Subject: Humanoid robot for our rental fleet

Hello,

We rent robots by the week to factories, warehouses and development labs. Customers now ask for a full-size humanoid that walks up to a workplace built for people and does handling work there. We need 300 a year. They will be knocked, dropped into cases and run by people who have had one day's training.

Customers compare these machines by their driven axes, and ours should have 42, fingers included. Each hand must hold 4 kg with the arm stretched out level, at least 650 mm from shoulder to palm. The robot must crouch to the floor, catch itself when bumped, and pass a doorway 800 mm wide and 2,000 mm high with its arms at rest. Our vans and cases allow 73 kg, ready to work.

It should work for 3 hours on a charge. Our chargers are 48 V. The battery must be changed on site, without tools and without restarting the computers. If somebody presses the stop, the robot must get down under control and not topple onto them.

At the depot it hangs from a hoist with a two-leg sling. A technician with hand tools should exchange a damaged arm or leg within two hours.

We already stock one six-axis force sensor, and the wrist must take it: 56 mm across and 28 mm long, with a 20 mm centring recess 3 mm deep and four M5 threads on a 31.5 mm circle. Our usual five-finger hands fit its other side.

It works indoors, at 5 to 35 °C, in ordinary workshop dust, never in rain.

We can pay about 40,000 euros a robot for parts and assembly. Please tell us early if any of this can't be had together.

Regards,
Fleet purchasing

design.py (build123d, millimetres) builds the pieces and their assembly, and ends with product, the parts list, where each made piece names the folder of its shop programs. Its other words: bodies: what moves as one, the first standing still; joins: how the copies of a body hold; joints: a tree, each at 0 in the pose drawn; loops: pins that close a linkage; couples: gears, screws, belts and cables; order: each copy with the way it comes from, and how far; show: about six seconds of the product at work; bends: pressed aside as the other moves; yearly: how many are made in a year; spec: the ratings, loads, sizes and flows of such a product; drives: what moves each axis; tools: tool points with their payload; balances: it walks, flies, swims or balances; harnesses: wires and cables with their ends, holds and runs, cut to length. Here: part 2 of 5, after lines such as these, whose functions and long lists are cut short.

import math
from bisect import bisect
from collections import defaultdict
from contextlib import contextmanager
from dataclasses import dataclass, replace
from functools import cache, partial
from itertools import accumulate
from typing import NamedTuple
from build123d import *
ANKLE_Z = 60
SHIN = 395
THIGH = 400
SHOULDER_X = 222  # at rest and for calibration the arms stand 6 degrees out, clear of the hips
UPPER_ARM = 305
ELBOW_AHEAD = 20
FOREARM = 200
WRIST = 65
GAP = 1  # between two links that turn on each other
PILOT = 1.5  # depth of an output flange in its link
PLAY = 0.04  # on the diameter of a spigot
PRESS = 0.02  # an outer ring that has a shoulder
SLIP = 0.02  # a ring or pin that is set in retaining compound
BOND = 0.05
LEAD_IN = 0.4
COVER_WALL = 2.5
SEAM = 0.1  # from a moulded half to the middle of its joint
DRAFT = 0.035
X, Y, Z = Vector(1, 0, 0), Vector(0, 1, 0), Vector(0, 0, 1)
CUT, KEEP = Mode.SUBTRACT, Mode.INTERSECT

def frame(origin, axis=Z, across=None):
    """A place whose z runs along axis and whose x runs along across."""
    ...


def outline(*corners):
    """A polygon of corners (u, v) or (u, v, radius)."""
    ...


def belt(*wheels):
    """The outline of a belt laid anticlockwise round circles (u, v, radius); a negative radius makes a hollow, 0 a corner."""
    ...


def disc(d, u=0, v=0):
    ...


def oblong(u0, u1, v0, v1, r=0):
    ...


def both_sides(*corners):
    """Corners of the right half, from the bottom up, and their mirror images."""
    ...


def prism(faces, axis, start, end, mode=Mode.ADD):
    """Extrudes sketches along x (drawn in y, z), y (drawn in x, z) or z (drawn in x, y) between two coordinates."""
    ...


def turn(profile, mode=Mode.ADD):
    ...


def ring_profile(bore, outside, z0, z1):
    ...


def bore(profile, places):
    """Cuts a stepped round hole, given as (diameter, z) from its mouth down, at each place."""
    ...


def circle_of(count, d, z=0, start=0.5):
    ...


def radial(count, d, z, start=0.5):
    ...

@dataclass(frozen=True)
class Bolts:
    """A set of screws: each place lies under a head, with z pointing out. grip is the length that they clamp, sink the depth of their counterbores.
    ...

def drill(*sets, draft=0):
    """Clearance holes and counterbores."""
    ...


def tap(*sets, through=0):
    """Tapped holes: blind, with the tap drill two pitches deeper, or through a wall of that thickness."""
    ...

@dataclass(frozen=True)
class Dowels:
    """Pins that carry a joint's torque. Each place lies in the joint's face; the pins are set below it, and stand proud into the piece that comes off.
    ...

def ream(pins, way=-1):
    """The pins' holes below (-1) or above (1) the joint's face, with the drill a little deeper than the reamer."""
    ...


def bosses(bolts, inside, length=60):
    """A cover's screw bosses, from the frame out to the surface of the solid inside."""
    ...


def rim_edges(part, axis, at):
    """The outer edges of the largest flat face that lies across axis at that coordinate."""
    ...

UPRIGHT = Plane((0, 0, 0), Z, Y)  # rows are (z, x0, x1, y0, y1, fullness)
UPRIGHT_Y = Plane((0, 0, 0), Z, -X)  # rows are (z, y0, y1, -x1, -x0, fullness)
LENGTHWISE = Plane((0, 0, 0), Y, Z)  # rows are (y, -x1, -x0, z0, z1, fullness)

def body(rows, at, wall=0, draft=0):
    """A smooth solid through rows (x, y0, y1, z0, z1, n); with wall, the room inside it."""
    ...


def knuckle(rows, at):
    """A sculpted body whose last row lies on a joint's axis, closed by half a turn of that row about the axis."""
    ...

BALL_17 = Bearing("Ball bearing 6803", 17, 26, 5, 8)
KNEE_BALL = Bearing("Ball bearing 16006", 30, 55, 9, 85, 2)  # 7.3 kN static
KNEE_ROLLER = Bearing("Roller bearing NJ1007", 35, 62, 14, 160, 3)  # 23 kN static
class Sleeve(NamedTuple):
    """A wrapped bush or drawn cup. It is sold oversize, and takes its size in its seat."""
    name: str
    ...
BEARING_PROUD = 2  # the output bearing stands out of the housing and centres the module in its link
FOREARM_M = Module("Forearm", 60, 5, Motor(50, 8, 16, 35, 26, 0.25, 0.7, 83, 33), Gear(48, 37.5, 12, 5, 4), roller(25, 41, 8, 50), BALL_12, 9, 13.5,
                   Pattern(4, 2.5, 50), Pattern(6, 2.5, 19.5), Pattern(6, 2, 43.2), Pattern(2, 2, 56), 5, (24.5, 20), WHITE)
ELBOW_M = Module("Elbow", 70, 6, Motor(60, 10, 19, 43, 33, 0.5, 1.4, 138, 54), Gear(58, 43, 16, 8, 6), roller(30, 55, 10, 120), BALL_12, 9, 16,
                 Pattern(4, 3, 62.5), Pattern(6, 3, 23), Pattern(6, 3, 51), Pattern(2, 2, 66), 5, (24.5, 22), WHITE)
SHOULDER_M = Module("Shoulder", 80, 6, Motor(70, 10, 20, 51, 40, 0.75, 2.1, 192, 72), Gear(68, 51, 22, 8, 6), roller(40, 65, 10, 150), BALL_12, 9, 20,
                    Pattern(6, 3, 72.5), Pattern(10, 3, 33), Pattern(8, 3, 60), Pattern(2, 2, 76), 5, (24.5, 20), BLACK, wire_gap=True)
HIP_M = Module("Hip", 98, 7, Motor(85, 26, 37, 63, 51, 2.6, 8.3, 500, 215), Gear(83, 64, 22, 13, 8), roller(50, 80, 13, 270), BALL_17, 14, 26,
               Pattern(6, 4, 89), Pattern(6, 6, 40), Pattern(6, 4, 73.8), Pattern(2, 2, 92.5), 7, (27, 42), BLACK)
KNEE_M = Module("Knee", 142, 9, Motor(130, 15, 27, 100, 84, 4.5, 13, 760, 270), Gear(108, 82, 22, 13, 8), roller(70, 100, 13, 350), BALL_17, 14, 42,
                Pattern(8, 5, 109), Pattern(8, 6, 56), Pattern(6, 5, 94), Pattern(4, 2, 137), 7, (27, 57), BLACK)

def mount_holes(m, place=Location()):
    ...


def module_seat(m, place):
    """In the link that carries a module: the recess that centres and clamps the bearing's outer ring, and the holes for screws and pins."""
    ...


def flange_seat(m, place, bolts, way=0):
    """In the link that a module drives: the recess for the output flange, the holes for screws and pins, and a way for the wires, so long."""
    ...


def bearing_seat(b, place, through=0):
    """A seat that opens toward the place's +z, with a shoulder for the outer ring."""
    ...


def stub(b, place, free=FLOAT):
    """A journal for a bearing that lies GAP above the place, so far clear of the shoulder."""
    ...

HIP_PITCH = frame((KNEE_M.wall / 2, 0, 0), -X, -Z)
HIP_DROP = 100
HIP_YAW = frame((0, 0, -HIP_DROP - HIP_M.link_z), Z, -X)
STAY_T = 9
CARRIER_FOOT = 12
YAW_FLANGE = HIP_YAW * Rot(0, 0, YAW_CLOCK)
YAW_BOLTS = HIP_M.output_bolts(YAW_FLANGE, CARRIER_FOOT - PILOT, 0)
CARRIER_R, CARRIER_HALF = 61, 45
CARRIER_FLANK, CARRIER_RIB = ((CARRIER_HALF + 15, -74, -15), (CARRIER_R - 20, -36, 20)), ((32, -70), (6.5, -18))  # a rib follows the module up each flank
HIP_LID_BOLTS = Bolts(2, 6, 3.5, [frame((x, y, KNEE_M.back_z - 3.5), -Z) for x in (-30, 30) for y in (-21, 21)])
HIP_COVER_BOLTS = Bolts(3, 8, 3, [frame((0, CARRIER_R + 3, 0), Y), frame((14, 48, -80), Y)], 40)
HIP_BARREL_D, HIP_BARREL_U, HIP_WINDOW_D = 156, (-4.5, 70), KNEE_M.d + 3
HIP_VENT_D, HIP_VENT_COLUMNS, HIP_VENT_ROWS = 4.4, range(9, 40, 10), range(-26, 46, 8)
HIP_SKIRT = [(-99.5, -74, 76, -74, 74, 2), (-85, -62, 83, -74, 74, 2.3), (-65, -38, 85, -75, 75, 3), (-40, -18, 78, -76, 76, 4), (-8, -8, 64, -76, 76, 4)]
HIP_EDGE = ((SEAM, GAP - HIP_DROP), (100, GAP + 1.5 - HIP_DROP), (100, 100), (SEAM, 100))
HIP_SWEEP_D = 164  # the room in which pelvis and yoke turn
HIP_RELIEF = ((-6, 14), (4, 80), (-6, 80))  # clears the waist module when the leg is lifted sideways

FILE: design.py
def make_hip_carrier():
    """Holds the pitch module, and stands on the yaw module's output. Its ribs bear the body's weight, which hangs inboard of the standing leg."""
    half, deck = KNEE_M.wall / 2, CARRIER_FOOT - HIP_DROP
    reach, rib_top = CARRIER_RIB[0][0], CARRIER_RIB[1][1]
    with BuildPart() as carrier:
        prism(belt(*both_sides((CARRIER_HALF, deck, 0), *CARRIER_FLANK, (0, 0, CARRIER_R))), "x", -half, reach)
        prism(outline((-half, deck), (reach, deck), *CARRIER_RIB, (half, rib_top), (half, 70), (-half, 70)), "y", -70, 70, KEEP)
        prism(outline((-reach, -CARRIER_HALF, 24), (reach, -CARRIER_HALF), (reach, CARRIER_HALF), (-reach, CARRIER_HALF, 24)), "z", -HIP_DROP, deck)
        prism([oblong(-35, 35, deck, 0, 5.2), disc(KNEE_M.nose_d + 1)], "x", half, reach, CUT)
        prism(oblong(-14, 14, deck, deck + 18, 5.2), "x", -half, half, CUT)
        module_seat(KNEE_M, HIP_PITCH)
        flange_seat(HIP_M, YAW_FLANGE, YAW_BOLTS, CARRIER_FOOT + 3)  # the wires' bore runs on into the window, and leaves no lip
        tap(HIP_COVER_BOLTS, replace(HIP_COVER_BOLTS, places=[frame((p.position.X, -p.position.Y, p.position.Z), -Y) for p in HIP_COVER_BOLTS.places]))
    return carrier.part


def make_hip_lid():
    """Over the plugs and wires of the pitch module, in that module's axes."""
    half, reach, seat = KNEE_M.socket[0] / 2 + 2, KNEE_M.socket[1] + 2, KNEE_M.back_z
    with BuildPart() as lid:
        prism(oblong(-reach - 2, KNEE_M.d / 2 - 2, -half - 2, half + 2, 6), "z", seat - 7.5, seat)
        chamfer(rim_edges(lid.part, Axis.Z, seat - 7.5), 1.5)
        prism([disc(9, p.position.X, p.position.Y) for p in HIP_LID_BOLTS.places], "z", seat - HIP_LID_BOLTS.grip, seat)
        prism(oblong(-reach, KNEE_M.d, -half, half, 4), "z", seat - 5.5, seat, CUT)
        drill(HIP_LID_BOLTS)
    return lid.part


@cache
def hip_skin(wall):
    inside, outside = HIP_BARREL_U
    with BuildPart() as skin:
        r = HIP_BARREL_D / 2 - wall
        revolve(Plane.XZ * outline((inside - 2 - wall, 0), (outside + 10 - wall, 0), (outside - 2 - wall, r, 16 - wall), (inside - 2 - wall, r)), Axis.X)
        add(body(HIP_SKIRT, UPRIGHT, wall, DRAFT))
    return skin.part


def hip_opening():
    """The side that is open to the pelvis, with a degree of draft."""
    with BuildPart() as opening:
        prism(disc(HIP_SWEEP_D), "x", -150, HIP_BARREL_U[0])
        prism(outline(*HIP_RELIEF), "y", -2, HIP_SWEEP_D / 2)
    return Pos(1.5, 0, 0) * Rot(0, 0, 1) * opening.part


@cache
def make_hip_cover():
    """One half: the front on the right hip, the back on the left. The pitch module's black end stands in its open side."""
    with BuildPart() as cover:
        add(hip_skin(0))
        add(hip_skin(COVER_WALL), mode=CUT)
        bosses(HIP_COVER_BOLTS, hip_skin(1))
        prism(outline(*HIP_EDGE), "x", -100, 100, KEEP)
        add(hip_opening(), mode=CUT)
        prism(disc(HIP_WINDOW_D), "x", 40, 100, CUT)
        prism([disc(HIP_VENT_D, u + 5 * (k % 2), z) for k, z in enumerate(HIP_VENT_ROWS) for u in HIP_VENT_COLUMNS], "y", 50, 90, CUT)
        drill(HIP_COVER_BOLTS, draft=DRAFT)
    return cover.part


# ---------------------------------------------------------------- Thigh and knee (origin: on the knee axis)

COLLAR_Z = THIGH + HIP_YAW.position.Z
COLLAR_D, COLLAR_SKIRT = 148, 42
COLLAR_HOLE_D, COLLAR_HOLES = 4.5, (-8, -32)  # in the skirt's inner side
FORK = 24  # half the room between the knee's cheeks
FRAME_OUT = FORK + KNEE_M.wall
KNEE_MOTOR = (14, 128)
KNEE_DRIVE_AT = frame((FORK, *KNEE_MOTOR), X, -Z)
KNEE_CRANK, KNEE_CRANK_ANGLE = 50, 242
KNEE_LINK = math.hypot(*KNEE_MOTOR)
# The drive holds the link's force to 10.5 kN: 300 N m from 14 to 123 degrees, 190 N m at the ends. That is 53 MPa on the bushes, 72 MPa of bending in the pins,
# and 0.6 of the output bearing's static rating
CRANK_T, LINK_T, LINK_EYE, LINK_WAIST, LINK_PLAY = 8.5, 10, 15.5, 12, 0.25
CRANK_PIN_ROOT = 0.6
KNEE_BUSH = Sleeve("Knee bush", "wrapped bush 20 x 23 x 10, steel-backed PTFE", 20, 23, LINK_T)
CRANK_PIN_TOP = CRANK_T + LINK_T + 2 * LINK_PLAY
KEEPER_BOLTS = Bolts(8, 12, 0, [Pos(KNEE_CRANK, 0, CRANK_PIN_TOP)])
KNEE_LEDGE = 1.5  # behind each of the knee's bearings
KNEE_OUTER, KNEE_INNER = FRAME_OUT - KNEE_LEDGE - KNEE_ROLLER.width, KNEE_BALL.width + KNEE_LEDGE - FORK - STAY_T
KNEE_HEAD_R, KNEE_BRIDGE_Z = 33, 37  # the shin's head, and the underside of the thigh's bridge over it
# So many degrees past straight, a corner of the shin's head lands on a buffer under the bridge, well before the link's dead centre
KNEE_STOP, KNEE_STOP_R = 2, 5
KNEE_BUFFER, KNEE_BUFFER_AT = (36, 16), Vector(-3, 24, KNEE_HEAD_R)
KNEE_STOP_CORNER = Vector(KNEE_BUFFER_AT.Y + KNEE_BUFFER[1] / 2, KNEE_HEAD_R - KNEE_STOP_R).rotate(Axis.Z, -KNEE_STOP)
KNEE_LEVER = frame((FRAME_OUT + GAP, 0, 0), X) * Rot(0, 0, KNEE_CRANK_ANGLE)
COLLAR_PINS = Dowels(6, 20, HIP_M.wall, [Pos(0, y, 0) for y in (-56, 56)])
COLLAR_BOLTS = Bolts(5, 14, 2, [Pos(u, y, 2) for u in (-13, 13) for y in (-56, 56)], 6)
KNEE_STAY_BOLTS = Bolts(5, 16, 4, [frame((-FORK - 4, y, 46), -X) for y in (26, 36)], 6)
KNEE_STAY_PINS = Dowels(6, 20, STAY_T, [frame((-FORK, y, 46), -X) for y in (16, 45)])
LOBES, LOBE_R, LOBE_CIRCLES = 8, 3.2, (28.4, 33.2)  # the spline between lever and shin, 110 MPa on its flanks at peak
LEVER_NOSE, LEVER_WALL = 2.2, 3
LEVER_BOLTS = Bolts(10, 25, LEVER_WALL, [Pos(0, 0, CRANK_T)])
KNEE_CRANK_BOLTS = replace(KNEE_M.output_bolts(Pos(0, 0, -KNEE_M.link_z)), head="DIN7984")
THIGH_COVER_BOLTS = {way: Bolts(3, 8, 3, [frame((u + 3 * way, y, 212), X * way) for y in (-56, 56)], 45) for way, u in ((1, FRAME_OUT), (-1, -FORK))}
THIGH_ROWS = [(28, -60, 54, -59, 45, 5), (55, -63, 70, -61, 56, 4.6), (85, -66, 88, -64, 65, 4), (128, -69, 98, -67, 69, 3.8),
              (170, -72, 93, -69, 70, 3.2), (215, -74, 82, -71, 72, 2.4), (COLLAR_Z - COLLAR_SKIRT - 0.5, -74, 74, -74, 74, 2)]
KNEE_CHEEK_R, KNEE_CHEEKS = 38, {1: 58.4, -1: -44.4}
KNEE_RIM_START = {1: 6, -1: 2}  # the outer cheek's rim clears the lever when the buffer is squeezed
KNEE_INSET, KNEE_INSET_DEEP = (50, 38), 0.6  # the oval in the outer cheek
SHIN_NOTCH, SHIN_NOTCH_U = ((-100, 0), (-17, 0), (-17, 62, 10), (-40, 90, 10), (-40, 168), (-100, 168)), {1: 55.8, -1: 32}
WRAP_Z, WRAP_T, WRAP_STRETCH = (48, 222), 2.5, 0.15


def collar_profile():
    top = HIP_M.wall
    return [(HIP_M.eye, top), (COLLAR_D, top, 1.5), (COLLAR_D, -COLLAR_SKIRT, 0.5), (COLLAR_D - 5, -COLLAR_SKIRT), (COLLAR_D - 5, 0),
            (HIP_M.bearing.outside + PLAY, 0, LEAD_IN), (HIP_M.bearing.outside + PLAY, BEARING_PROUD), (HIP_M.eye, BEARING_PROUD)]


def make_thigh_collar():
    with BuildPart() as collar:
        turn(collar_profile())
        mount_holes(HIP_M)
        drill(COLLAR_BOLTS)
        prism([disc(COLLAR_HOLE_D, 0, z) for z in COLLAR_HOLES], "x", COLLAR_D / 2 - 5, COLLAR_D, CUT)
        ream(COLLAR_PINS, 1)
    return collar.part


@cache
def make_thigh_frame():
    with BuildPart() as thigh:
        prism(belt((0, 0, 36), (*KNEE_MOTOR, 65), (102, 200, -40), (62, COLLAR_Z, 0), (-62, COLLAR_Z, 0), (-32, 186, 30), (*KNEE_MOTOR, 65), (-54, 52, -30)), "x", -FORK, FRAME_OUT)
        prism(oblong(-50, 50, 197, 320, 8.5), "x", -FORK, FRAME_OUT, CUT)
        prism(disc(KNEE_M.nose_d + 1, *KNEE_MOTOR), "x", -FORK, FORK, CUT)
        prism([disc(KNEE_M.d + 2, *KNEE_MOTOR), oblong(-80, 100, 70, 165)], "x", -FORK, 4, CUT)
        prism(outline((-80, -40), (60, -40), (60, KNEE_BRIDGE_Z), (8, KNEE_BRIDGE_Z, 8), (8, 100), (-80, 100)), "x", -FORK, KNEE_OUTER, CUT)
        prism(outline((-80, 2), (-36, 2), (-30, 24, 30), (8, 48, 9), (8, 100), (-80, 100)) - disc(72), "x", KNEE_OUTER, FORK, CUT)
        module_seat(KNEE_M, KNEE_DRIVE_AT)
        bearing_seat(KNEE_ROLLER, frame((KNEE_OUTER, 0, 0), -X), FRAME_OUT - KNEE_OUTER)
        ream(COLLAR_PINS.moved(Pos(0, 0, COLLAR_Z)))
        ream(KNEE_STAY_PINS)
        tap(COLLAR_BOLTS.moved(Pos(0, 0, COLLAR_Z)), KNEE_STAY_BOLTS, *THIGH_COVER_BOLTS.values())
    return thigh.part


def make_knee_buffer():
    wide, deep = KNEE_BUFFER
    with BuildPart() as buffer:
        prism(oblong(-wide / 2, wide / 2, -deep / 2, deep / 2, 2), "z", 0, KNEE_BRIDGE_Z - KNEE_HEAD_R)
    return buffer.part


@cache
def make_knee_stay():
    with BuildPart() as stay:
        prism(belt((0, 0, 32), (45, 46, 7), (4, 46, 9)), "x", -FORK - STAY_T, -FORK)
        prism(disc(62), "x", -FORK, KNEE_INNER)
        bearing_seat(KNEE_BALL, frame((KNEE_INNER, 0, 0), X), KNEE_BALL.width + KNEE_LEDGE)
        drill(KNEE_STAY_BOLTS)
        ream(KNEE_STAY_PINS, 1)
    return stay.part


def crank_pin_profile(stock=0):
    """Corners (radius, z) of the pin, from the web up. stock: what is left on it for grinding."""
    r = (KNEE_BUSH.d - PLAY) / 2 + stock
    root = [(r, CRANK_T)] if stock else [(r + 2, CRANK_T), (r, CRANK_T, CRANK_PIN_ROOT)]
    return [*root, (r, CRANK_PIN_TOP - LEAD_IN - stock), (r - LEAD_IN - stock, CRANK_PIN_TOP)]


def crank_arm(hub_d, stock):
    """The web and, in one piece with it, the hardened pin on which the link runs."""
    prism(belt((0, 0, hub_d / 2), (KNEE_CRANK, 0, 14)), "z", 0, CRANK_T)
    add(Pos(KNEE_CRANK, 0, 0) * Solid.revolve(Plane.XZ * outline((0, CRANK_T), *crank_pin_profile(stock), (0, CRANK_PIN_TOP)), 360, Axis.Z))
    tap(KEEPER_BOLTS, through=CRANK_PIN_TOP)


def make_knee_crank(stock=0):
    with BuildPart() as crank:
        crank_arm(KNEE_M.flange_d + 6, stock)
        flange_seat(KNEE_M, Pos(0, 0, -KNEE_M.link_z), KNEE_CRANK_BOLTS, CRANK_T)
        prism([disc(KNEE_M.output.d + SLIP, p.position.X, p.position.Y) for p in KNEE_M.output_pins().places], "z", 0, CRANK_T, CUT)
    return crank.part


def spline_outline(less=0):
    lobes, hollows = (circle_of(LOBES, d, start=start) for d, start in zip(LOBE_CIRCLES, (0, 0.5)))
    return belt(*((p.position.X, p.position.Y, way * LOBE_R - less / 2) for pair in zip(lobes, hollows) for p, way in zip(pair, (1, -1))))


def make_knee_lever(stock=0):
    with BuildPart() as lever:
        crank_arm(48, stock)
        prism(disc(44), "z", -LEVER_NOSE, 0)
        prism(spline_outline(), "z", -LEVER_NOSE, CRANK_T - LEVER_WALL, CUT)
        drill(LEVER_BOLTS)
    return lever.part


def make_knee_link():
    blend = 20
    edge, reach = LINK_WAIST / 2 + blend, 26
    with BuildPart() as link:
        prism(belt((0, 0, LINK_EYE), (reach, -edge, -blend), (KNEE_LINK - reach, -edge, -blend), (KNEE_LINK, 0, LINK_EYE), (KNEE_LINK - reach, edge, -blend), (reach, edge, -blend)), "z", 0, LINK_T)
        prism([disc(KNEE_BUSH.seat, x) for x in (0, KNEE_LINK)], "z", 0, LINK_T, CUT)
    return link.part


@cache
def thigh_skin(wall):
    return body(THIGH_ROWS, UPRIGHT_Y, wall, DRAFT)


def shin_notch(way, mode=Mode.ADD):
    extrude(Plane.YZ * outline(*SHIN_NOTCH), SHIN_NOTCH_U[way], dir=X * way, taper=0.7, mode=mode)


@cache
def make_thigh_cover(way):
    """The outer (way 1) or inner half, with its cheek over the knee, and a notch at the back for the folded shin."""
    cheek = KNEE_CHEEKS[way]
    with BuildPart() as cover:
        add(thigh_skin(0))
        add(thigh_skin(COVER_WALL), mode=CUT)
        bosses(THIGH_COVER_BOLTS[way], thigh_skin(1))
        prism(oblong(-120, 120, 0, 300), "x", SEAM * way, 100 * way, KEEP)
        shin_notch(way, CUT)
        prism(belt((0, 0, KNEE_CHEEK_R), (32, 31, 0), (-23, 31, 0)), "x", cheek, cheek - COVER_WALL * way)
        rim = (disc(2 * KNEE_CHEEK_R) - disc(2 * (KNEE_CHEEK_R - COVER_WALL))) & oblong(KNEE_RIM_START[way], 50, -50, 20)
        extrude(Plane.YZ.offset(cheek - COVER_WALL * way) * rim.face(), abs(cheek) - FRAME_OUT - 4, dir=-X * way, taper=1)
        if way > 0:
            with BuildSketch(Plane.YZ.offset(cheek)):
                SlotOverall(*KNEE_INSET)
            extrude(amount=-KNEE_INSET_DEEP, taper=30, mode=CUT)
        drill(THIGH_COVER_BOLTS[way], draft=DRAFT)
    return cover.part


@cache
def make_thigh_wrap(way):
    with BuildPart() as wrap:
        add(thigh_skin(WRAP_STRETCH - WRAP_T))
        add(thigh_skin(-BOND), mode=CUT)
        prism(oblong(-120, 120, *WRAP_Z), "x", 0, 100 * way, KEEP)
    return wrap.part


# ---------------------------------------------------------------- Shin (origin: on the knee axis), ankle and foot (origin: the ankle's centre)

SHIN_HALF = 28
CALF = (-142, -76, -120)  # the hollow behind the knee
ANKLE_MOTORS = {1: -165, -1: -247}  # the outer crank's and the inner crank's
ANKLE_DRIVE_AT = {way: frame(((SHIN_HALF - ELBOW_M.wall) * way, 0, z), X * way, Z) for way, z in ANKLE_MOTORS.items()}
SHIN_CROSSING = (26, -206)  # the wires' hole between the two modules
ANKLE_CRANK, ANKLE_CRANK_ANGLE, ANKLE_CRANK_T = 50, 160, 8
HEEL = Vector(0, ANKLE_CRANK, 0).rotate(Axis.X, ANKLE_CRANK_ANGLE)
BALL_D, BALL_HALF, ROD_END_REACH, ROD_THREAD = 16, 9, 30, 10  # the half width includes a spacer
# The ball's screw is tightened to 11 kN. Its hardened spacers spread that on the crank at 106 MPa, which the rod's peak force moves by 70
SPACER_T, SPACER_D = 2.1, (8, 13)
ROD_U = SHIN_HALF + GAP + ANKLE_CRANK_T + BALL_HALF
JAM_NUT = 3
HEEL_SHAFT_D = 12
CROSS_HALF, THRUST_T = 15.6, 0.5
ANKLE_GAP = CROSS_HALF + THRUST_T + 0.05  # half the room between the cheeks that hold the cross
ANKLE_CUP = Sleeve("Ankle needle bearing", "drawn cup needle bearing BK0810, closed end", 8, 11.97, 10, 1.7)  # its seat is 12 R6, for light metal
# The roll pin is pressed right through the cross, and the two pitch pins up to it. The cups go on last, and shut each pin in
CROSS_BORE, CROSS_FACES, PIN_END_PLAY = ANKLE_CUP.d - PRESS, radial(4, 2 * CROSS_HALF, 0, 0), 0.2
ROLL_PIN = Dowels(ANKLE_CUP.d, 50, 25 - CROSS_HALF, CROSS_FACES[1:2], pressed=True)
PITCH_PIN = Dowels(ANKLE_CUP.d, 22, 22 + ROLL_PIN.d / 2 - CROSS_HALF, CROSS_FACES[::2], pressed=True)
ANKLE_CRANK_BOLTS = ELBOW_M.output_bolts(Pos(0, 0, -ELBOW_M.link_z))
PLUG_COVER_Z = ELBOW_M.wall - 2 * SHIN_HALF
PLUG_COVER_BOLTS = Bolts(2.5, 8, 3, [frame((x, 0, PLUG_COVER_Z - 3), -Z) for x in (-41, 41)])
SOLE_TOP, FOOT_PLATE_T = -40, 6
FOOT_RIB_HALF, FOOT_RIB_TOE, FOOT_RIB_TOP, FOOT_SADDLE = 11, 140, -20, -25  # with the whole weight on the toe, the plate bears 80 MPa at most
SOLE = [(0, -47, 38), (0, 112, 48), (0, 140, 35), (0, 112, 48)]
TREADS = (-62, -44, -26, 62, 82, 102, 122, 142)
FOOT_ROWS = [(y, -w, w, SOLE_TOP - 2 - h, SOLE_TOP - 2 + h, 2.8) for y, w, h in
             ((-82, 11, 8), (-76, 22, 12), (-62, 33, 14), (-40, 36, 14), (0, 38, 14), (22, 40, 18), (46, 42, 30), (70, 43, 32), (110, 45, 26), (145, 33, 19), (162, 23, 14), (171, 11, 9))]


@cache
def make_shin():
    upper, lower = ANKLE_MOTORS.values()
    head = FORK - GAP
    with BuildPart() as shin:
        prism(belt((0, 0, KNEE_HEAD_R), CALF, (0, upper, 41), (0, lower, 41), (0, -SHIN, 15), (0, lower, 41), (-19, -70, 60), (KNEE_STOP_CORNER.X, KNEE_STOP_CORNER.Y, KNEE_STOP_R)),
              "x", -SHIN_HALF, SHIN_HALF)
        fillet(rim_edges(shin.part, Axis.X, SHIN_HALF) + rim_edges(shin.part, Axis.X, -SHIN_HALF), 4)
        prism(outline(*both_sides((SHIN_HALF + 1, -420), (SHIN_HALF + 1, -108), (head, -68), (head, 40))), "y", -50, 50, KEEP)
        prism(oblong(-ANKLE_GAP, ANKLE_GAP, -440, 52 - SHIN, 9), "y", -50, 50, CUT)
        prism([oblong(KNEE_OUTER - GAP, FORK, -38, 40), oblong(-FORK, KNEE_INNER + GAP, -38, 40)], "y", -50, 50, CUT)
        stub(KNEE_BALL, frame((KNEE_INNER + GAP, 0, 0), -X), 0)
        stub(KNEE_ROLLER, frame((KNEE_OUTER - GAP, 0, 0), X), 0)
        extrude(KNEE_LEVER * Pos(0, 0, CRANK_T - LEVER_WALL) * spline_outline(SLIP), CRANK_T + 1, dir=-X)
        for place in ANKLE_DRIVE_AT.values():
            bore([(ELBOW_M.d + 1, 0), (ELBOW_M.d + 1, -60)], [place])
            module_seat(ELBOW_M, place)
            tap(PLUG_COVER_BOLTS.moved(place))
        pockets = [oblong(-16, 32, -122, -44, 9), outline((-17, -335, 9), (17, -335, 9), (25, -295, 9), (-25, -295, 9))]
        prism(pockets, "x", -SHIN_HALF, head - 4, CUT)
        prism(disc(20), "x", -40, 8, CUT)
        prism(disc(9, *SHIN_CROSSING), "x", -SHIN_HALF, SHIN_HALF, CUT)
        prism(disc(11, -6), "z", -50, 40, CUT)
        tap(LEVER_BOLTS.moved(KNEE_LEVER))
        prism(disc(ANKLE_CUP.seat, 0, -SHIN), "x", -SHIN_HALF, SHIN_HALF, CUT)
    return shin.part


def make_shin_pad():
    y, z, r = CALF
    with BuildPart() as pad:
        prism((disc(-2 * r, y, z) - disc(-2 * r - 4, y, z)) & oblong(y, 0, -68, -46), "x", -11, 11)
    return pad.part


def make_plug_cover():
    """Over the plugs of an ankle module, in that module's axes."""
    rim, top = ELBOW_M.back_z - 0.3, ELBOW_M.back_z - 24
    with BuildPart() as cover:
        prism(oblong(-27, 27, -24, 24, 5), "z", top, rim)
        chamfer(rim_edges(cover.part, Axis.Z, top), 1.5)
        for way in (1, -1):
            leg = [(26, rim), (35.6, rim), (35.6, PLUG_COVER_Z), (45, PLUG_COVER_Z), (45, PLUG_COVER_Z - 3), (38, PLUG_COVER_Z - 3), (38, rim - 2), (26, rim - 2)]
            prism(outline(*((x * way, z) for x, z in leg)), "y", -4, 4)
        prism(oblong(-25, 25, -22, 22, 3), "z", top + 2, rim, CUT)
        prism([oblong(5 * way, 19 * way, rim - 15, rim + 5, 2) for way in (1, -1)], "x", -30, 30, CUT)
        drill(PLUG_COVER_BOLTS)
    return cover.part


def make_ankle_crank():
    with BuildPart() as crank:
        prism(belt((0, 0, 21), (ANKLE_CRANK, 0, 8)), "z", 0, ANKLE_CRANK_T)
        flange_seat(ELBOW_M, Pos(0, 0, -ELBOW_M.link_z), ANKLE_CRANK_BOLTS)
        prism(disc(6, ANKLE_CRANK), "z", 0, ANKLE_CRANK_T, CUT)
    return crank.part


def rod_profile(centres):
    """z = 0 is the upper ball's centre."""
    tip, shoulder = ROD_END_REACH - ROD_THREAD, ROD_END_REACH + JAM_NUT + 4
    half = [(0, -tip), (6, -tip, 0.7), (6, 2.5 - shoulder), (4.6, 2.5 - shoulder), (4.6, -shoulder), (11, -shoulder, 1.5)]
    return half + [(p[0], -centres - p[1], *p[2:]) for p in reversed(half)]


def make_ankle_rod(centres):
    with BuildPart() as rod:
        turn(rod_profile(centres))
    return rod.part


def make_rod_end_eye():
    with BuildPart() as eye:
        turn([(0, -9), (5, -9), (5, -11.5), (10, -17), (10, -ROD_END_REACH), (6, -ROD_END_REACH), (6, 12 - ROD_END_REACH), (0, 12 - ROD_END_REACH)])
        prism(disc(22), "x", -3, 3)
        Sphere(BALL_D / 2 + 0.05, rotation=(0, 90, 0), mode=CUT)
    return eye.part


def make_rod_end_ball():
    with BuildPart() as ball:
        Sphere(BALL_D / 2)
        Cylinder(BALL_D, 2 * (BALL_HALF - SPACER_T), mode=KEEP)
        Hole(3.02)
    return ball.part


def make_ball_spacer():
    with BuildPart() as spacer:
        turn([(6.04, BALL_HALF - SPACER_T), (SPACER_D[0], BALL_HALF - SPACER_T), (SPACER_D[1], BALL_HALF - 0.4), (SPACER_D[1], BALL_HALF), (6.04, BALL_HALF)])
    return spacer.part


def make_jam_nut():
    with BuildPart() as nut:
        with BuildSketch():
            RegularPolygon(5, 6, major_radius=False)
            Circle(3, mode=CUT)
        extrude(amount=JAM_NUT)
    return nut.part


def ball_bolt(place):
    return Bolts(6, 25, 2 * BALL_HALF, [place * Pos(0, 0, BALL_HALF)])


def heel_shaft_profile():
    half = ROD_U - BALL_HALF
    return [(0, half), (HEEL_SHAFT_D - SLIP, half, 0.3), (HEEL_SHAFT_D - SLIP, -half, 0.3), (0, -half)]


def make_heel_shaft():
    with BuildPart() as shaft:
        turn(heel_shaft_profile())
        tap(*(ball_bolt(frame((0, 0, ROD_U * way), Z * way)) for way in (1, -1)))
    return shaft.part


def make_ankle_cross():
    with BuildPart() as cross:
        Box(2 * CROSS_HALF, 2 * CROSS_HALF, 16)
        chamfer(cross.edges().filter_by(Axis.Z), 8)
        for axis in "xy":
            prism(disc(CROSS_BORE), axis, -CROSS_HALF, CROSS_HALF, CUT)
    return cross.part


def make_foot_plate():
    deck, lug = SOLE_TOP + FOOT_PLATE_T, ANKLE_GAP
    with BuildPart() as foot:
        prism(belt((0, -42, 26), (0, 115, 30)), "z", SOLE_TOP, deck)
        prism([outline((-lug, deck), (FOOT_RIB_TOE, deck), (SHIN_HALF, FOOT_RIB_TOP, 6), (SHIN_HALF, 11, 4), (-lug, 11)),
               belt((HEEL.Y - 10, deck, 0), (-lug, deck, 0), (-lug, 11, 0), (HEEL.Y, HEEL.Z, 10))], "x", -FOOT_RIB_HALF, FOOT_RIB_HALF)
        prism(oblong(-lug, lug, FOOT_SADDLE, 30, 5.2), "x", -20, 20, CUT)
        prism(disc(ANKLE_CUP.seat), "y", -40, 40, CUT)
        prism(disc(15), "y", -70, -SHIN_HALF, CUT)
        prism(disc(HEEL_SHAFT_D, HEEL.Y, HEEL.Z), "x", -20, 20, CUT)
    return foot.part


def make_sole():
    with BuildPart() as sole:
        prism(belt(*SOLE), "z", -ANKLE_Z, SOLE_TOP)
        fillet(rim_edges(sole.part, Axis.Z, -ANKLE_Z), 5)
        treads = [oblong(y, y + 4, -ANKLE_Z - 1, 2.5 - ANKLE_Z) for y in TREADS]
        prism([f for y in TREADS for f in (oblong(-60, 60, y, y + 4) - belt(*((u, v, r - 2) for u, v, r in SOLE))).faces()], "z", -ANKLE_Z, SOLE_TOP - 7, CUT)
        prism([outline((-8, -ANKLE_Z - 1), (46, -ANKLE_Z - 1), (30, 8 - ANKLE_Z), (-4, 8 - ANKLE_Z)), *treads], "x", -60, 60, CUT)
        prism([oblong(x, x + 16, y, y + 34, 5) for x in (-20, 4) for y in (-54, 52, 94)], "z", SOLE_TOP - 11, SOLE_TOP, CUT)
    return sole.part


def foot_skin(wall):
    heel, toe = FOOT_ROWS[0][0] + 0.2 + wall, FOOT_ROWS[-1][0] - 0.2 - wall
    with BuildPart() as skin:
        add(body(FOOT_ROWS, LENGTHWISE, wall))
        prism(outline((heel, SOLE_TOP), (toe, SOLE_TOP), (toe - 1, 0), (heel + 1, 0)), "x", -60, 60, KEEP)
    return skin.part


def make_foot_cover():
    with BuildPart() as cover:
        add(foot_skin(0))
        add(foot_skin(2), mode=CUT)
        prism(outline(*both_sides((13, -59, 3), (13, -26, 4), (27, -18, 4), (27, 22, 6), (14, 38, 6))), "z", SOLE_TOP + 2, 0, CUT)
    return cover.part


# ---------------------------------------------------------------- Shoulder (origin: where the pitch and roll axes meet)

TORSO_HALF = 112  # inner face of the torso's side plates
SHOULDER_PITCH = frame((TORSO_HALF - SHOULDER_X, 0, 0), X, -Y)
SHOULDER_GAP = 53  # half the room between the fork's cheeks
SHOULDER_ROLL = frame((0, SHOULDER_GAP - SHOULDER_M.link_z, 0), Y, -X)
FORK_DROP, FORK_SADDLE, FORK_SPLIT = 105, -43.5, 24
ARM_TWIST = frame((0, 0, -FORK_DROP - ELBOW_M.link_z), Z, -X)
SHOULDER_ROWS = [(-FORK_DROP, -44, 44, -44, 44, 2), (-85, -50, 50, -44, 44, 2.3), (-60, -60, 60, -45, 45, 3.2), (-40, -65, 65, -45, 45, 4.6),
                 (-14, -66, 66, -45, 45, 6), (0, -66, 66, -45, 45, 6)]
BRACKET_NECK, BRACKET_BORE, BRACKET_D = 29, 22, 84  # the neck's half width, outside and inside
BRACKET_BOLTS = SHOULDER_M.output_bolts(SHOULDER_PITCH, 4, 0)
SHOULDER_CLOCK = -90
SHOULDER_FLANGE = SHOULDER_ROLL * Rot(0, 0, SHOULDER_CLOCK)
SHOULDER_ROLL_BOLTS = SHOULDER_M.output_bolts(SHOULDER_FLANGE, 7)
ARM_TWIST_BOLTS = ELBOW_M.output_bolts(ARM_TWIST, 3, 0)
CUP_MOUTH = SHOULDER_M.dome_d + 3 * PLAY  # milled, and so given more play than a bored seat
CUP_BOLTS = Bolts(3, 10, 5, [frame((-54, -BRACKET_NECK - 5, z), -Y) for z in (-12, 12)])
SHOULDER_CHEEK_BOLTS = Bolts(5, 16, 6, [frame((x, FORK_SPLIT - 6, -76), -Y) for x in (-19, 19)], 90)
SHOULDER_CHEEK_PINS = Dowels(4, 12, 6, [frame((x, FORK_SPLIT, -87), Y) for x in (-19, 19)])
ARM_PLUG, ARM_PLUG_SLOT = (0, 27, -54), 16  # the plug pair at which the arm comes off
UPPER_TUBE_D, UPPER_TUBE_BORE, UPPER_TUBE_END = 85, 80, 70  # the end is measured from the elbow
UPPER_TUBE_BOLTS = Bolts(3, 6, 1.2, radial(4, UPPER_TUBE_BORE + 2.4, 6), 3, "ISO7380")
SLEEVE_Z, SLEEVE_T = (-254, -120), 3
SLEEVE_NOTCH_ANGLE, SLEEVE_NOTCH_HIGH = 92, 20  # in front, for the folded forearm


def make_shoulder_bracket():
    root, wall = SHOULDER_PITCH.position.X + SHOULDER_M.link_z, SHOULDER_GAP - GAP
    with BuildPart() as bracket:
        prism(outline((-BRACKET_NECK, -BRACKET_NECK, 12), (wall, -BRACKET_NECK), (wall, BRACKET_NECK), (-BRACKET_NECK, BRACKET_NECK, 12)), "x", root, -30)
        prism(outline((root, -40), (0, -40), (0, wall), (-50, wall), (-72, BRACKET_NECK, 12), (root, BRACKET_NECK)), "z", -40, 40, KEEP)
        prism(disc(SHOULDER_M.d + 1), "y", -40, SHOULDER_ROLL.position.Y, CUT)
        prism(belt((0, 0, BRACKET_D / 2), (-31, BRACKET_NECK, 0), (-31, -BRACKET_NECK, 0)), "y", SHOULDER_ROLL.position.Y, wall)
        prism(disc(BRACKET_D), "x", root, root + 9)
        prism(oblong(-BRACKET_BORE, BRACKET_BORE, -BRACKET_BORE, BRACKET_BORE, 19), "x", root + PILOT + 4, 0, CUT)
        prism(oblong(-48, -20, -5.5, 5.5, 5.2), "y", -40, 0, CUT)
        module_seat(SHOULDER_M, SHOULDER_ROLL)
        flange_seat(SHOULDER_M, SHOULDER_PITCH, BRACKET_BOLTS, 6)
        tap(CUP_BOLTS)
    return bracket.part


def make_shoulder_cup():
    """Covers the roll module's plugs and carries the fork's rear bearing. Its mouth is centred on the module's cap."""
    back, dome = GAP - SHOULDER_GAP, SHOULDER_ROLL.position.Y + SHOULDER_M.back_z
    mouth = SHOULDER_ROLL.position.Y + SHOULDER_M.rim_z - 0.3
    with BuildPart() as cup:
        prism(disc(SHOULDER_M.d), "y", back, mouth)
        prism(belt((0, 0, SHOULDER_M.d / 2), (-54, 12, 6), (-54, -12, 6)), "y", -BRACKET_NECK - 5, -BRACKET_NECK)
        prism(disc(CUP_MOUTH), "y", back + 6, mouth, CUT)
        prism(oblong(-3.5, 3.5, -45, 45), "y", dome - 0.5, mouth, CUT)
        prism(oblong(-45, -30, -7, 7), "y", -BRACKET_NECK, mouth, CUT)
        prism(oblong(-38.5, -25, -7, 7, 5.2), "y", -BRACKET_NECK - 8, mouth, CUT)
        bore([(BALL_17.seat + 2 * LEAD_IN, 0), (BALL_17.seat, -LEAD_IN), (BALL_17.seat, -7)], [frame((0, back, 0), -Y)])  # bored through, in line with the mouth
        drill(CUP_BOLTS)
    return cup.part


@cache
def shoulder_skin():
    with BuildPart() as skin:
        add(knuckle(SHOULDER_ROWS, UPRIGHT_Y))
        prism(oblong(-SHOULDER_GAP, SHOULDER_GAP, FORK_SADDLE, 60), "x", -60, 60, CUT)
    return skin.part


def make_shoulder_fork():
    with BuildPart() as fork:
        add(shoulder_skin())
        prism(oblong(-60, 60, FORK_SPLIT, 80), "z", -120, 60, CUT)
        prism(outline(*both_sides((36, -37, 34), (36, FORK_SPLIT - 6, 9))), "z", PILOT + 3 - FORK_DROP, 0, CUT)
        prism(oblong(-ARM_PLUG_SLOT / 2, ARM_PLUG_SLOT / 2, 0, 30), "z", ARM_PLUG[2] - 3.5, 0, CUT)
        prism(disc(4.2, -22, -25), "y", -70, -SHOULDER_GAP, CUT)
        stub(BALL_17, frame((0, -SHOULDER_GAP, 0), Y))
        flange_seat(ELBOW_M, ARM_TWIST, ARM_TWIST_BOLTS, 5)
        drill(SHOULDER_CHEEK_BOLTS)
        ream(SHOULDER_CHEEK_PINS)
    return fork.part


def make_shoulder_cheek():
    with BuildPart() as cheek:
        add(shoulder_skin())
        prism(oblong(-60, 60, -80, FORK_SPLIT), "z", -120, 60, CUT)
        prism(oblong(-28, 28, -66, -20, 7), "y", 0, 46, CUT)
        prism(oblong(-6, 6, -58, -20, 5.5), "y", 0, SHOULDER_GAP, CUT)
        prism([disc(SHOULDER_M.flare), belt((0, 0, 4.3), (0, -47, 4.3))], "y", 0, SHOULDER_GAP + 6, CUT)
        flange_seat(SHOULDER_M, SHOULDER_FLANGE, SHOULDER_ROLL_BOLTS)
        tap(SHOULDER_CHEEK_BOLTS)
        ream(SHOULDER_CHEEK_PINS, 1)
    return cheek.part


def tube_profile(m, outside, inside, length):
    """A tube whose end wall carries a module; z = 0 is the mounting face."""
    seat, eye = m.bearing.outside + PLAY, m.eye
    return [(eye, m.wall), (outside, m.wall, 0.5), (outside, -length, 0.3), (inside, -length, LEAD_IN), (inside, 0), (seat, 0, LEAD_IN), (seat, BEARING_PROUD), (eye, BEARING_PROUD)]


UPPER_TUBE = UPPER_ARM - UPPER_TUBE_END + ARM_TWIST.position.Z


def make_upper_arm_tube():
    with BuildPart() as tube:
        turn(tube_profile(ELBOW_M, UPPER_TUBE_D, UPPER_TUBE_BORE, UPPER_TUBE))
        mount_holes(ELBOW_M)
        drill(UPPER_TUBE_BOLTS.moved(Pos(0, 0, -UPPER_TUBE)))
    return tube.part


def make_arm_sleeve():
    with BuildPart() as sleeve:
        turn(ring_profile(UPPER_TUBE_D, UPPER_TUBE_D + 2 * SLEEVE_T, *SLEEVE_Z))
        half = UPPER_TUBE_D * math.tan(math.radians(SLEEVE_NOTCH_ANGLE / 2))
        prism(outline(*both_sides((0, 0), (half, UPPER_TUBE_D))), "z", SLEEVE_Z[0], SLEEVE_Z[0] + SLEEVE_NOTCH_HIGH, CUT)
    return sleeve.part


# ---------------------------------------------------------------- Elbow (origin: on its axis)

ELBOW_GAP = 42  # half the room between the fork's cheeks
ELBOW_R, ELBOW_BORE, ELBOW_LID_T = 39, ELBOW_M.d + 1, 6
ELBOW = frame((ELBOW_GAP - ELBOW_M.link_z, 0, 0), X, Z)
ELBOW_SLOT = (-6.5, 6.5, 10, 37, 5.2)  # vents the module to the rear
ELBOW_CLOCK = 30
ELBOW_FLANGE = ELBOW * Rot(0, 0, ELBOW_CLOCK)
ELBOW_GROOVE = Vector(0, 0, -43).rotate(Axis.X, ELBOW_CLOCK - 360 / ELBOW_M.output.count)
ELBOW_DROP, ELBOW_SADDLE, ELBOW_SPLIT = 58, -41, 28
FOREARM_TWIST = frame((0, -ELBOW_AHEAD, -ELBOW_DROP - FOREARM_M.link_z))
ELBOW_ROWS = [(-ELBOW_DROP, -39, 39, -55, 15, 2.2), (-52, -44, 44, -56, 18, 2.6), (-42, -49, 49, -55, 21, 4), (-22, -51, 51, -45, 30, 6), (-8, -51, 51, -37, 33, 7), (0, -51, 51, -34, 34, 7)]
ELBOW_BOLTS = ELBOW_M.output_bolts(ELBOW_FLANGE)
FOREARM_TWIST_BOLTS = FOREARM_M.output_bolts(FOREARM_TWIST, 3, 0)
ELBOW_LID_BOLTS = Bolts(3, 8, 3, [frame((GAP + 3 - ELBOW_GAP, y, z), -X) for y, z in ((-35, 38), (-4, 58))], 4)
ELBOW_CHEEK_BOLTS = Bolts(4, 14, 6, [frame((ELBOW_SPLIT + 6, y, -48), X) for y in (-36, -5)], 20)

ELBOW_CHEEK_PINS = Dowels(4, 12, 4, [frame((ELBOW_SPLIT, y, -46), X) for y in (-44, 4)])
FOREARM_D, FOREARM_BORE, FOREARM_END = 65, 60.6, 50  # the end is measured from the wrist
FOREARM_TUBE = FOREARM - FOREARM_END + FOREARM_TWIST.position.Z
FOREARM_BOLTS = Bolts(3, 6, 1.5, radial(4, FOREARM_BORE + 3, 5), 3, "ISO7380")


def elbow_outline(top):
    """Seen from the side: the barrel, and the neck with its hollow for the folded forearm."""
    return belt((0, 0, ELBOW_R), (4, 44.5, -5.2), (23, 67, 0), (23, top, 0), (-63, top, 0), (-63, 52, 0))


def make_elbow_housing():
    half, collar = ELBOW_GAP - GAP, UPPER_TUBE_END - 3
    with BuildPart() as housing:
        prism(disc(UPPER_TUBE_D, 0, -ELBOW_AHEAD), "z", -50, UPPER_TUBE_END)
        prism(oblong(-half, half, -ELBOW_AHEAD, 50), "z", -50, ELBOW_R + 1)
        prism(elbow_outline(UPPER_TUBE_END), "x", -50, 50, KEEP)
        prism([oblong(half, 50, -50, collar), oblong(-50, ELBOW_LID_T - half, -50, collar)], "y", -70, 50, CUT)
        prism(disc(UPPER_TUBE_BORE - PLAY, 0, -ELBOW_AHEAD), "z", UPPER_TUBE_END, UPPER_TUBE_END + 11)
        chamfer(rim_edges(housing.part, Axis.Z, UPPER_TUBE_END + 11), LEAD_IN)
        prism(disc(ELBOW_BORE), "x", -half, ELBOW.position.X, CUT)
        prism(disc(UPPER_TUBE_BORE - 12, 0, -ELBOW_AHEAD), "z", UPPER_TUBE_END, 90, CUT)
        prism(oblong(-32, 0, -26, -10, 7), "z", 15, 90, CUT)
        prism(oblong(-22, 28, -46, -8, 12), "z", 32, 90, CUT)
        prism(oblong(*ELBOW_SLOT), "y", -70, -30, CUT)
        module_seat(ELBOW_M, ELBOW)
        tap(ELBOW_LID_BOLTS)
        tap(UPPER_TUBE_BOLTS.moved(Pos(0, -ELBOW_AHEAD, UPPER_TUBE_END)), through=7)
    return housing.part


def make_elbow_lid():
    """Its spigot centres the fork's second bearing in the barrel's bore."""
    outside = GAP - ELBOW_GAP
    with BuildPart() as lid:
        prism(belt((0, 0, ELBOW_R), (4, 44.5, -5.2), (-4, 59, 6), (-34, 48, 7)), "x", outside, outside + ELBOW_LID_T)
        prism(disc(ELBOW_BORE - PLAY) - disc(ELBOW_BORE - 5), "x", outside + ELBOW_LID_T, outside + ELBOW_LID_T + 2)
        prism(oblong(-60, 20, 49, 70), "x", outside, outside + 3, CUT)
        bearing_seat(BALL_17, frame((outside, 0, 0), -X), ELBOW_LID_T)
        drill(ELBOW_LID_BOLTS)
    return lid.part


@cache
def elbow_skin():
    with BuildPart() as skin:
        add(knuckle(ELBOW_ROWS, UPRIGHT))
        prism(oblong(-ELBOW_GAP, ELBOW_GAP, ELBOW_SADDLE, 60), "y", -70, 60, CUT)
        prism(oblong(-27, -16, -49, ELBOW_SADDLE + 1), "x", 0, ELBOW_GAP - 3, CUT)
    return skin.part


@cache
def make_elbow_fork():
    with BuildPart() as fork:
        add(elbow_skin())
        prism(oblong(-70, 60, -70, 60), "x", ELBOW_SPLIT, 60, CUT)
        prism(disc(27, 0, -ELBOW_AHEAD), "z", PILOT + 3 - ELBOW_DROP, 0, CUT)
        stub(BALL_17, frame((-ELBOW_GAP, 0, 0), X))
        flange_seat(FOREARM_M, FOREARM_TWIST, FOREARM_TWIST_BOLTS, 5)
        tap(ELBOW_CHEEK_BOLTS)
        ream(ELBOW_CHEEK_PINS)
    return fork.part


@cache
def make_elbow_cheek():
    with BuildPart() as cheek:
        add(elbow_skin())
        prism(oblong(-70, 60, -70, 60), "x", -60, ELBOW_SPLIT, CUT)
        prism([disc(14), belt((0, 0, 2.2), (ELBOW_GROOVE.Y, ELBOW_GROOVE.Z, 3.2))], "x", ELBOW_GAP, ELBOW_GAP + 5.5, CUT)
        flange_seat(ELBOW_M, ELBOW_FLANGE, ELBOW_BOLTS)
        drill(ELBOW_CHEEK_BOLTS)
        ream(ELBOW_CHEEK_PINS, 1)
    return cheek.part


def forearm_profile():
    """With a collar at the elbow's end."""
    eye, _, *tube = tube_profile(FOREARM_M, FOREARM_D, FOREARM_BORE, FOREARM_TUBE)
    return [eye, (FOREARM_D + 2, FOREARM_M.wall, 0.5), (FOREARM_D + 2, -4), (FOREARM_D, -5), *tube]


def make_forearm_tube():
    with BuildPart() as tube:
        turn(forearm_profile())
        mount_holes(FOREARM_M)
        drill(FOREARM_BOLTS.moved(Pos(0, 0, -FOREARM_TUBE)))
    return tube.part


# ---------------------------------------------------------------- Wrist (origin: on the pitch axis; the fork's on the roll axis)

WRIST_SEAT, WRIST_CHEEK = 19, 8
WRIST_PITCH = frame((-WRIST_SEAT, 0, 0), -X, Z)
WRIST_ROLL = frame((0, WRIST_SEAT, 0), Y, Z)
WRIST_CLOCK = 30
WRIST_FLANGE = WRIST_ROLL * Rot(0, 0, WRIST_CLOCK)
WRIST_FACE = WRIST_SEAT + FOREARM_M.link_z
WRIST_CLEAR = FOREARM_M.d / 2 + GAP  # both modules are of the forearm's size
WRIST_BRIDGE = -44
WRIST_WIRE_Z = WRIST_CLEAR + 10
WRIST_FLANK, WRIST_RIB = ((FOREARM_D / 2 - 20, 8, 20), (FOREARM_D / 2, WRIST_CLEAR, 0)), (0, -2)  # a rib follows the pitch module down each flank, from this x to this z
WRIST_COVER_D, WRIST_COVER_HIGH, WRIST_COVER_EYE = FOREARM_M.dome_d + 3.4, 15, 10
SENSOR_Z, SENSOR_D, SENSOR_T = -46, 56, 28
SENSOR_BOLTS = Bolts(5, 10, 3, circle_of(4, 31.5, SENSOR_Z + 3), 6)  # ISO 9409-1-31.5-4-M5


def make_wrist_carrier():
    """Holds the pitch module. Its ribs bear the moment of the hand's load about the roll axis."""
    outside, (reach, rib_end) = GAP - WRIST_FACE, WRIST_RIB
    with BuildPart() as carrier:
        prism(belt(*both_sides((0, 0, FOREARM_M.d / 2), *WRIST_FLANK)), "x", outside, reach)
        prism(outline((outside, -40), (-WRIST_SEAT, -40), (-WRIST_SEAT, rib_end), (reach, WRIST_CLEAR - 4), (reach, WRIST_CLEAR), (outside, WRIST_CLEAR)), "y", -40, 40, KEEP)
        prism(disc(FOREARM_M.d + 1), "x", -WRIST_SEAT, reach, CUT)
        turn([(0, -40), (FOREARM_D + 20, -40), (FOREARM_D + 20, WRIST_CLEAR - 20), (FOREARM_D, WRIST_CLEAR), (0, WRIST_CLEAR)], KEEP)
        turn([(0, WRIST_CLEAR), (FOREARM_D, WRIST_CLEAR), (FOREARM_D, FOREARM_END), (FOREARM_BORE - PLAY, FOREARM_END),
              (FOREARM_BORE - PLAY, FOREARM_END + 10, LEAD_IN), (50, FOREARM_END + 10), (50, WRIST_CLEAR + 4), (0, WRIST_CLEAR + 4)])
        prism(disc(9, 0, WRIST_WIRE_Z), "x", 0, 40, CUT)
        module_seat(FOREARM_M, WRIST_PITCH)
        tap(FOREARM_BOLTS.moved(Pos(0, 0, FOREARM_END)), through=6)
    return carrier.part


def make_cable_hood():
    """Over the wires where they leave the forearm."""
    out = FOREARM_D / 2 + 14
    with BuildPart() as hood:
        prism(outline((20, WRIST_CLEAR + 2), (out, WRIST_CLEAR + 2), (out, FOREARM_END - 1, 3), (20, FOREARM_END - 1)), "y", -9, 9)
        prism(oblong(20, out - 2, 0, FOREARM_END - 4), "y", -5.5, 5.5, CUT)
        prism(disc(FOREARM_D + BOND), "z", 0, FOREARM_END, CUT)
    return hood.part


def make_wrist_cover():
    """Over the plugs of the roll module, in that module's axes. It is centred on the cap's dome, and notched at both sides for the wires of either arm and the cap's screws."""
    m = FOREARM_M
    top, seat, room = m.back_z - WRIST_COVER_HIGH, m.dome_d + 0.4, m.dome_d - 3
    with BuildPart() as cover:
        turn([(WRIST_COVER_EYE, top), (WRIST_COVER_D, top, 2.5), (WRIST_COVER_D, m.rim_z - 0.3), (seat, m.rim_z - 0.3), (seat, m.back_z), (room, m.back_z), (room, top + 2, 1.5), (WRIST_COVER_EYE, top + 2)])
        prism(oblong(-3, 3, m.back_z - 0.5, m.rim_z), "y", -m.d, m.d, CUT)
        prism(oblong(2, 20, top + 4, m.rim_z + 3, 2), "y", -m.d, m.d, CUT)
    return cover.part


@cache
def make_wrist_link():
    outside = -WRIST_FACE - WRIST_CHEEK
    with BuildPart() as link:
        prism(belt((0, 0, 19), (-19, WRIST_BRIDGE, 0), (WRIST_FACE - GAP, WRIST_BRIDGE, 0), (WRIST_FACE - GAP, -WRIST_CLEAR, 0)), "x", outside, -WRIST_FACE)
        prism(outline((outside, -19), (19, -19, 12), (19, WRIST_FACE - GAP), (outside, WRIST_FACE - GAP)), "z", WRIST_BRIDGE, -WRIST_CLEAR)
        prism(disc(FOREARM_M.d + 1, 0, -WRIST), "y", -20, WRIST_SEAT, CUT)
        prism(belt((0, -WRIST, FOREARM_M.d / 2), (19, -WRIST_CLEAR, 0), (outside, -WRIST_CLEAR, 0), (outside, WRIST_BRIDGE, 0)), "y", WRIST_SEAT, WRIST_FACE - GAP)
        module_seat(FOREARM_M, Pos(0, 0, -WRIST) * WRIST_ROLL)
        flange_seat(FOREARM_M, WRIST_PITCH, FOREARM_M.output_bolts(WRIST_PITCH), WRIST_CHEEK)
    return link.part


def make_wrist_fork():
    front = WRIST_FACE + WRIST_CHEEK
    with BuildPart() as fork:
        prism(belt((0, 0, 27), (-26, -29, -10), (-16, SENSOR_Z, 0), (16, SENSOR_Z, 0), (26, -29, -10)), "y", WRIST_FACE, front)
        prism(belt((0, 0, 29), (16, WRIST_FACE, 0), (-16, WRIST_FACE, 0)), "z", SENSOR_Z, SENSOR_Z + 8)
        prism(disc(20 - PLAY), "z", SENSOR_Z - 2, SENSOR_Z)
        prism(oblong(-30, 30, -2.2, 2.2), "y", WRIST_FACE, WRIST_FACE + 4.5, CUT)
        flange_seat(FOREARM_M, WRIST_FLANGE, FOREARM_M.output_bolts(WRIST_FLANGE), WRIST_CHEEK)
        ream(FOREARM_M.output_pins().moved(WRIST_ROLL * Rot(0, 0, -WRIST_CLOCK)), 1)  # the pair for the left arm
        drill(SENSOR_BOLTS)
    return fork.part


# ---------------------------------------------------------------- Force sensor and hand, both bought (origin: on the wrist's roll axis)

HAND_Z = SENSOR_Z - SENSOR_T
HAND_BOLTS = Bolts(3, 8, 3, radial(4, 42, HAND_Z - 5), 4, "ISO7380")
PALM_ROWS = [(-194, -12, 15, -41, 41, 5), (-176, -15, 17, -43, 43, 4.5), (-140, -17, 18, -41, 41, 3.6), (-116, -20, 20, -28, 28, 2.3), (-100, -23, 23, -23, 23, 2), (HAND_Z, -24, 24, -24, 24, 2)]
KNUCKLES = [Pos(0, y, -206) for y in (30, 10, -10, -30)]
THUMB_KNUCKLE = Pos(-27, 52, -188) * Rot(0, 0, 90)
THUMB_AXIS = (-25, 27)
PHALANX, FINGERTIP, FINGER_HALF, FINGER_LEVER = 38, 36, 8.5, 6
PUSHER = (6, 20, 62)  # its line from the knuckle, and its case's two ends


class Digit(NamedTuple):
    """A finger about its knuckle, curling toward -x: the angles of its two phalanges from straight down, and its travel from there."""
    name: str
    first: float
    second: float
    travel: tuple

    along = property(lambda f: -Z.rotate(Axis.Y, f.first))
    middle = property(lambda f: f.along * PHALANX)
    tip = property(lambda f: f.middle - Z.rotate(Axis.Y, f.second) * FINGERTIP)
    lead = property(lambda f: sum(f.travel) / 2)
    anchor = property(lambda f: -X.rotate(Axis.Y, f.first + f.lead) * FINGER_LEVER)
    tendon = property(lambda f: f.middle + X.rotate(Axis.Y, f.first - f.lead) * FINGER_LEVER)
    pin = property(lambda f: Vector(PUSHER[0], 0, PUSHER[0] * math.tan(math.radians(f.lead))))


FINGER, THUMB = Digit("Finger", 40, 92, (-36, 44)), Digit("Thumb", -6, 10, (0, 40))


def spot(v, r):
    return (v.X, v.Z, r)


def pin_holes(*points):
    return [disc(2.1, p.X, p.Z) for p in points]


def make_force_sensor():
    with BuildPart() as sensor:
        turn([(0, SENSOR_Z - 3), (20, SENSOR_Z - 3), (20, SENSOR_Z), (SENSOR_D, SENSOR_Z, 1), (SENSOR_D, SENSOR_Z - 8), (SENSOR_D - 3, SENSOR_Z - 8), (SENSOR_D - 3, SENSOR_Z - 10),
              (SENSOR_D, SENSOR_Z - 10), (SENSOR_D, HAND_Z, 2), (36 - PLAY, HAND_Z), (36 - PLAY, HAND_Z - 10, 0.5), (0, HAND_Z - 10)])
        tap(HAND_BOLTS)
        tap(SENSOR_BOLTS)
    return sensor.part


def knuckle_lugs(digit):
    """The two lugs and pins on which a finger and its coupler turn."""
    with BuildPart() as lugs:
        for y in (-4, 1.2):
            prism(belt((0, 0, 2.8), (2.8, 14, 0), (-8, 14, 0), spot(digit.anchor, 2.8)), "y", y, y + 2.8)
        prism(disc(2), "y", -FINGER_HALF, FINGER_HALF)
        prism(disc(2, digit.anchor.X, digit.anchor.Z), "y", -4, 4)
    return lugs.part


def pusher_pockets(places):
    bore([(10, PUSHER[2]), (10, 11)], [place * Pos(PUSHER[0], 0, 0) for place in places])


def palm_pad_outline():
    return outline((-36, -192, 4), (36, -192, 4), (36, -166, 4), (14, -162, 6), (10, -134, 8), (-32, -138, 10))


@cache
def make_palm():
    with BuildPart() as palm:
        add(body(PALM_ROWS, UPRIGHT))
        prism(belt((*THUMB_AXIS, 8), (-8, 16, 9)), "z", -150, -120)
        prism(palm_pad_outline(), "x", -30, -10, CUT)
        prism(disc(36), "z", HAND_Z - 24, HAND_Z, CUT)
        prism(disc(12, *THUMB_AXIS), "z", -150, -123, CUT)
        pusher_pockets(KNUCKLES)
        add([place * knuckle_lugs(FINGER) for place in KNUCKLES])
        drill(HAND_BOLTS)
    return palm.part


@cache
def make_hand_socket():
    with BuildPart() as socket:
        prism(oblong(18, 36, -9, 9, 2), "z", -105, -86)
        add(body(PALM_ROWS, UPRIGHT), mode=CUT)
    return socket.part


@cache
def make_palm_pad():
    with BuildPart() as pad:
        prism(palm_pad_outline(), "x", -17.5, -10)
        fillet(rim_edges(pad.part, Axis.X, -17.5), 3)
    return pad.part


@cache
def make_thumb_base():
    x, y, z = THUMB_KNUCKLE.position
    with BuildPart() as base:
        prism(oblong(x - 9, x + 9, y - 9, y + 13, 6), "z", z + 12, z + 66)
        fillet(rim_edges(base.part, Axis.Z, z + 66), 3)
        prism(belt((*THUMB_AXIS, 5), (x, y - 5, 5)), "z", -159, -151)
        prism(disc(4, *THUMB_AXIS), "z", -160, -150, CUT)
        pusher_pockets([THUMB_KNUCKLE])
        add(THUMB_KNUCKLE * knuckle_lugs(THUMB))
    return base.part


def make_phalanx(digit):
    slot = digit.pin.normalized()
    with BuildPart() as phalanx:
        prism(belt((0, 0, 10), spot(digit.middle, 8)), "y", -FINGER_HALF, FINGER_HALF)
        fillet(rim_edges(phalanx.part, Axis.Y, FINGER_HALF) + rim_edges(phalanx.part, Axis.Y, -FINGER_HALF), 2.5)
        prism([disc(28), disc(26, digit.middle.X, digit.middle.Z)], "y", -4.2, 4.2, CUT)
        prism(belt((0, 0, 7.6), spot(digit.middle, 6.4)), "y", -1.2, 1.2, CUT)
        prism(belt(spot(slot * 5.8, 1.05), spot(slot * 8.1, 1.05)), "y", -6.2, 6.2, CUT)
        prism(pin_holes(Vector(), digit.middle), "y", -10, 10, CUT)
    return phalanx.part
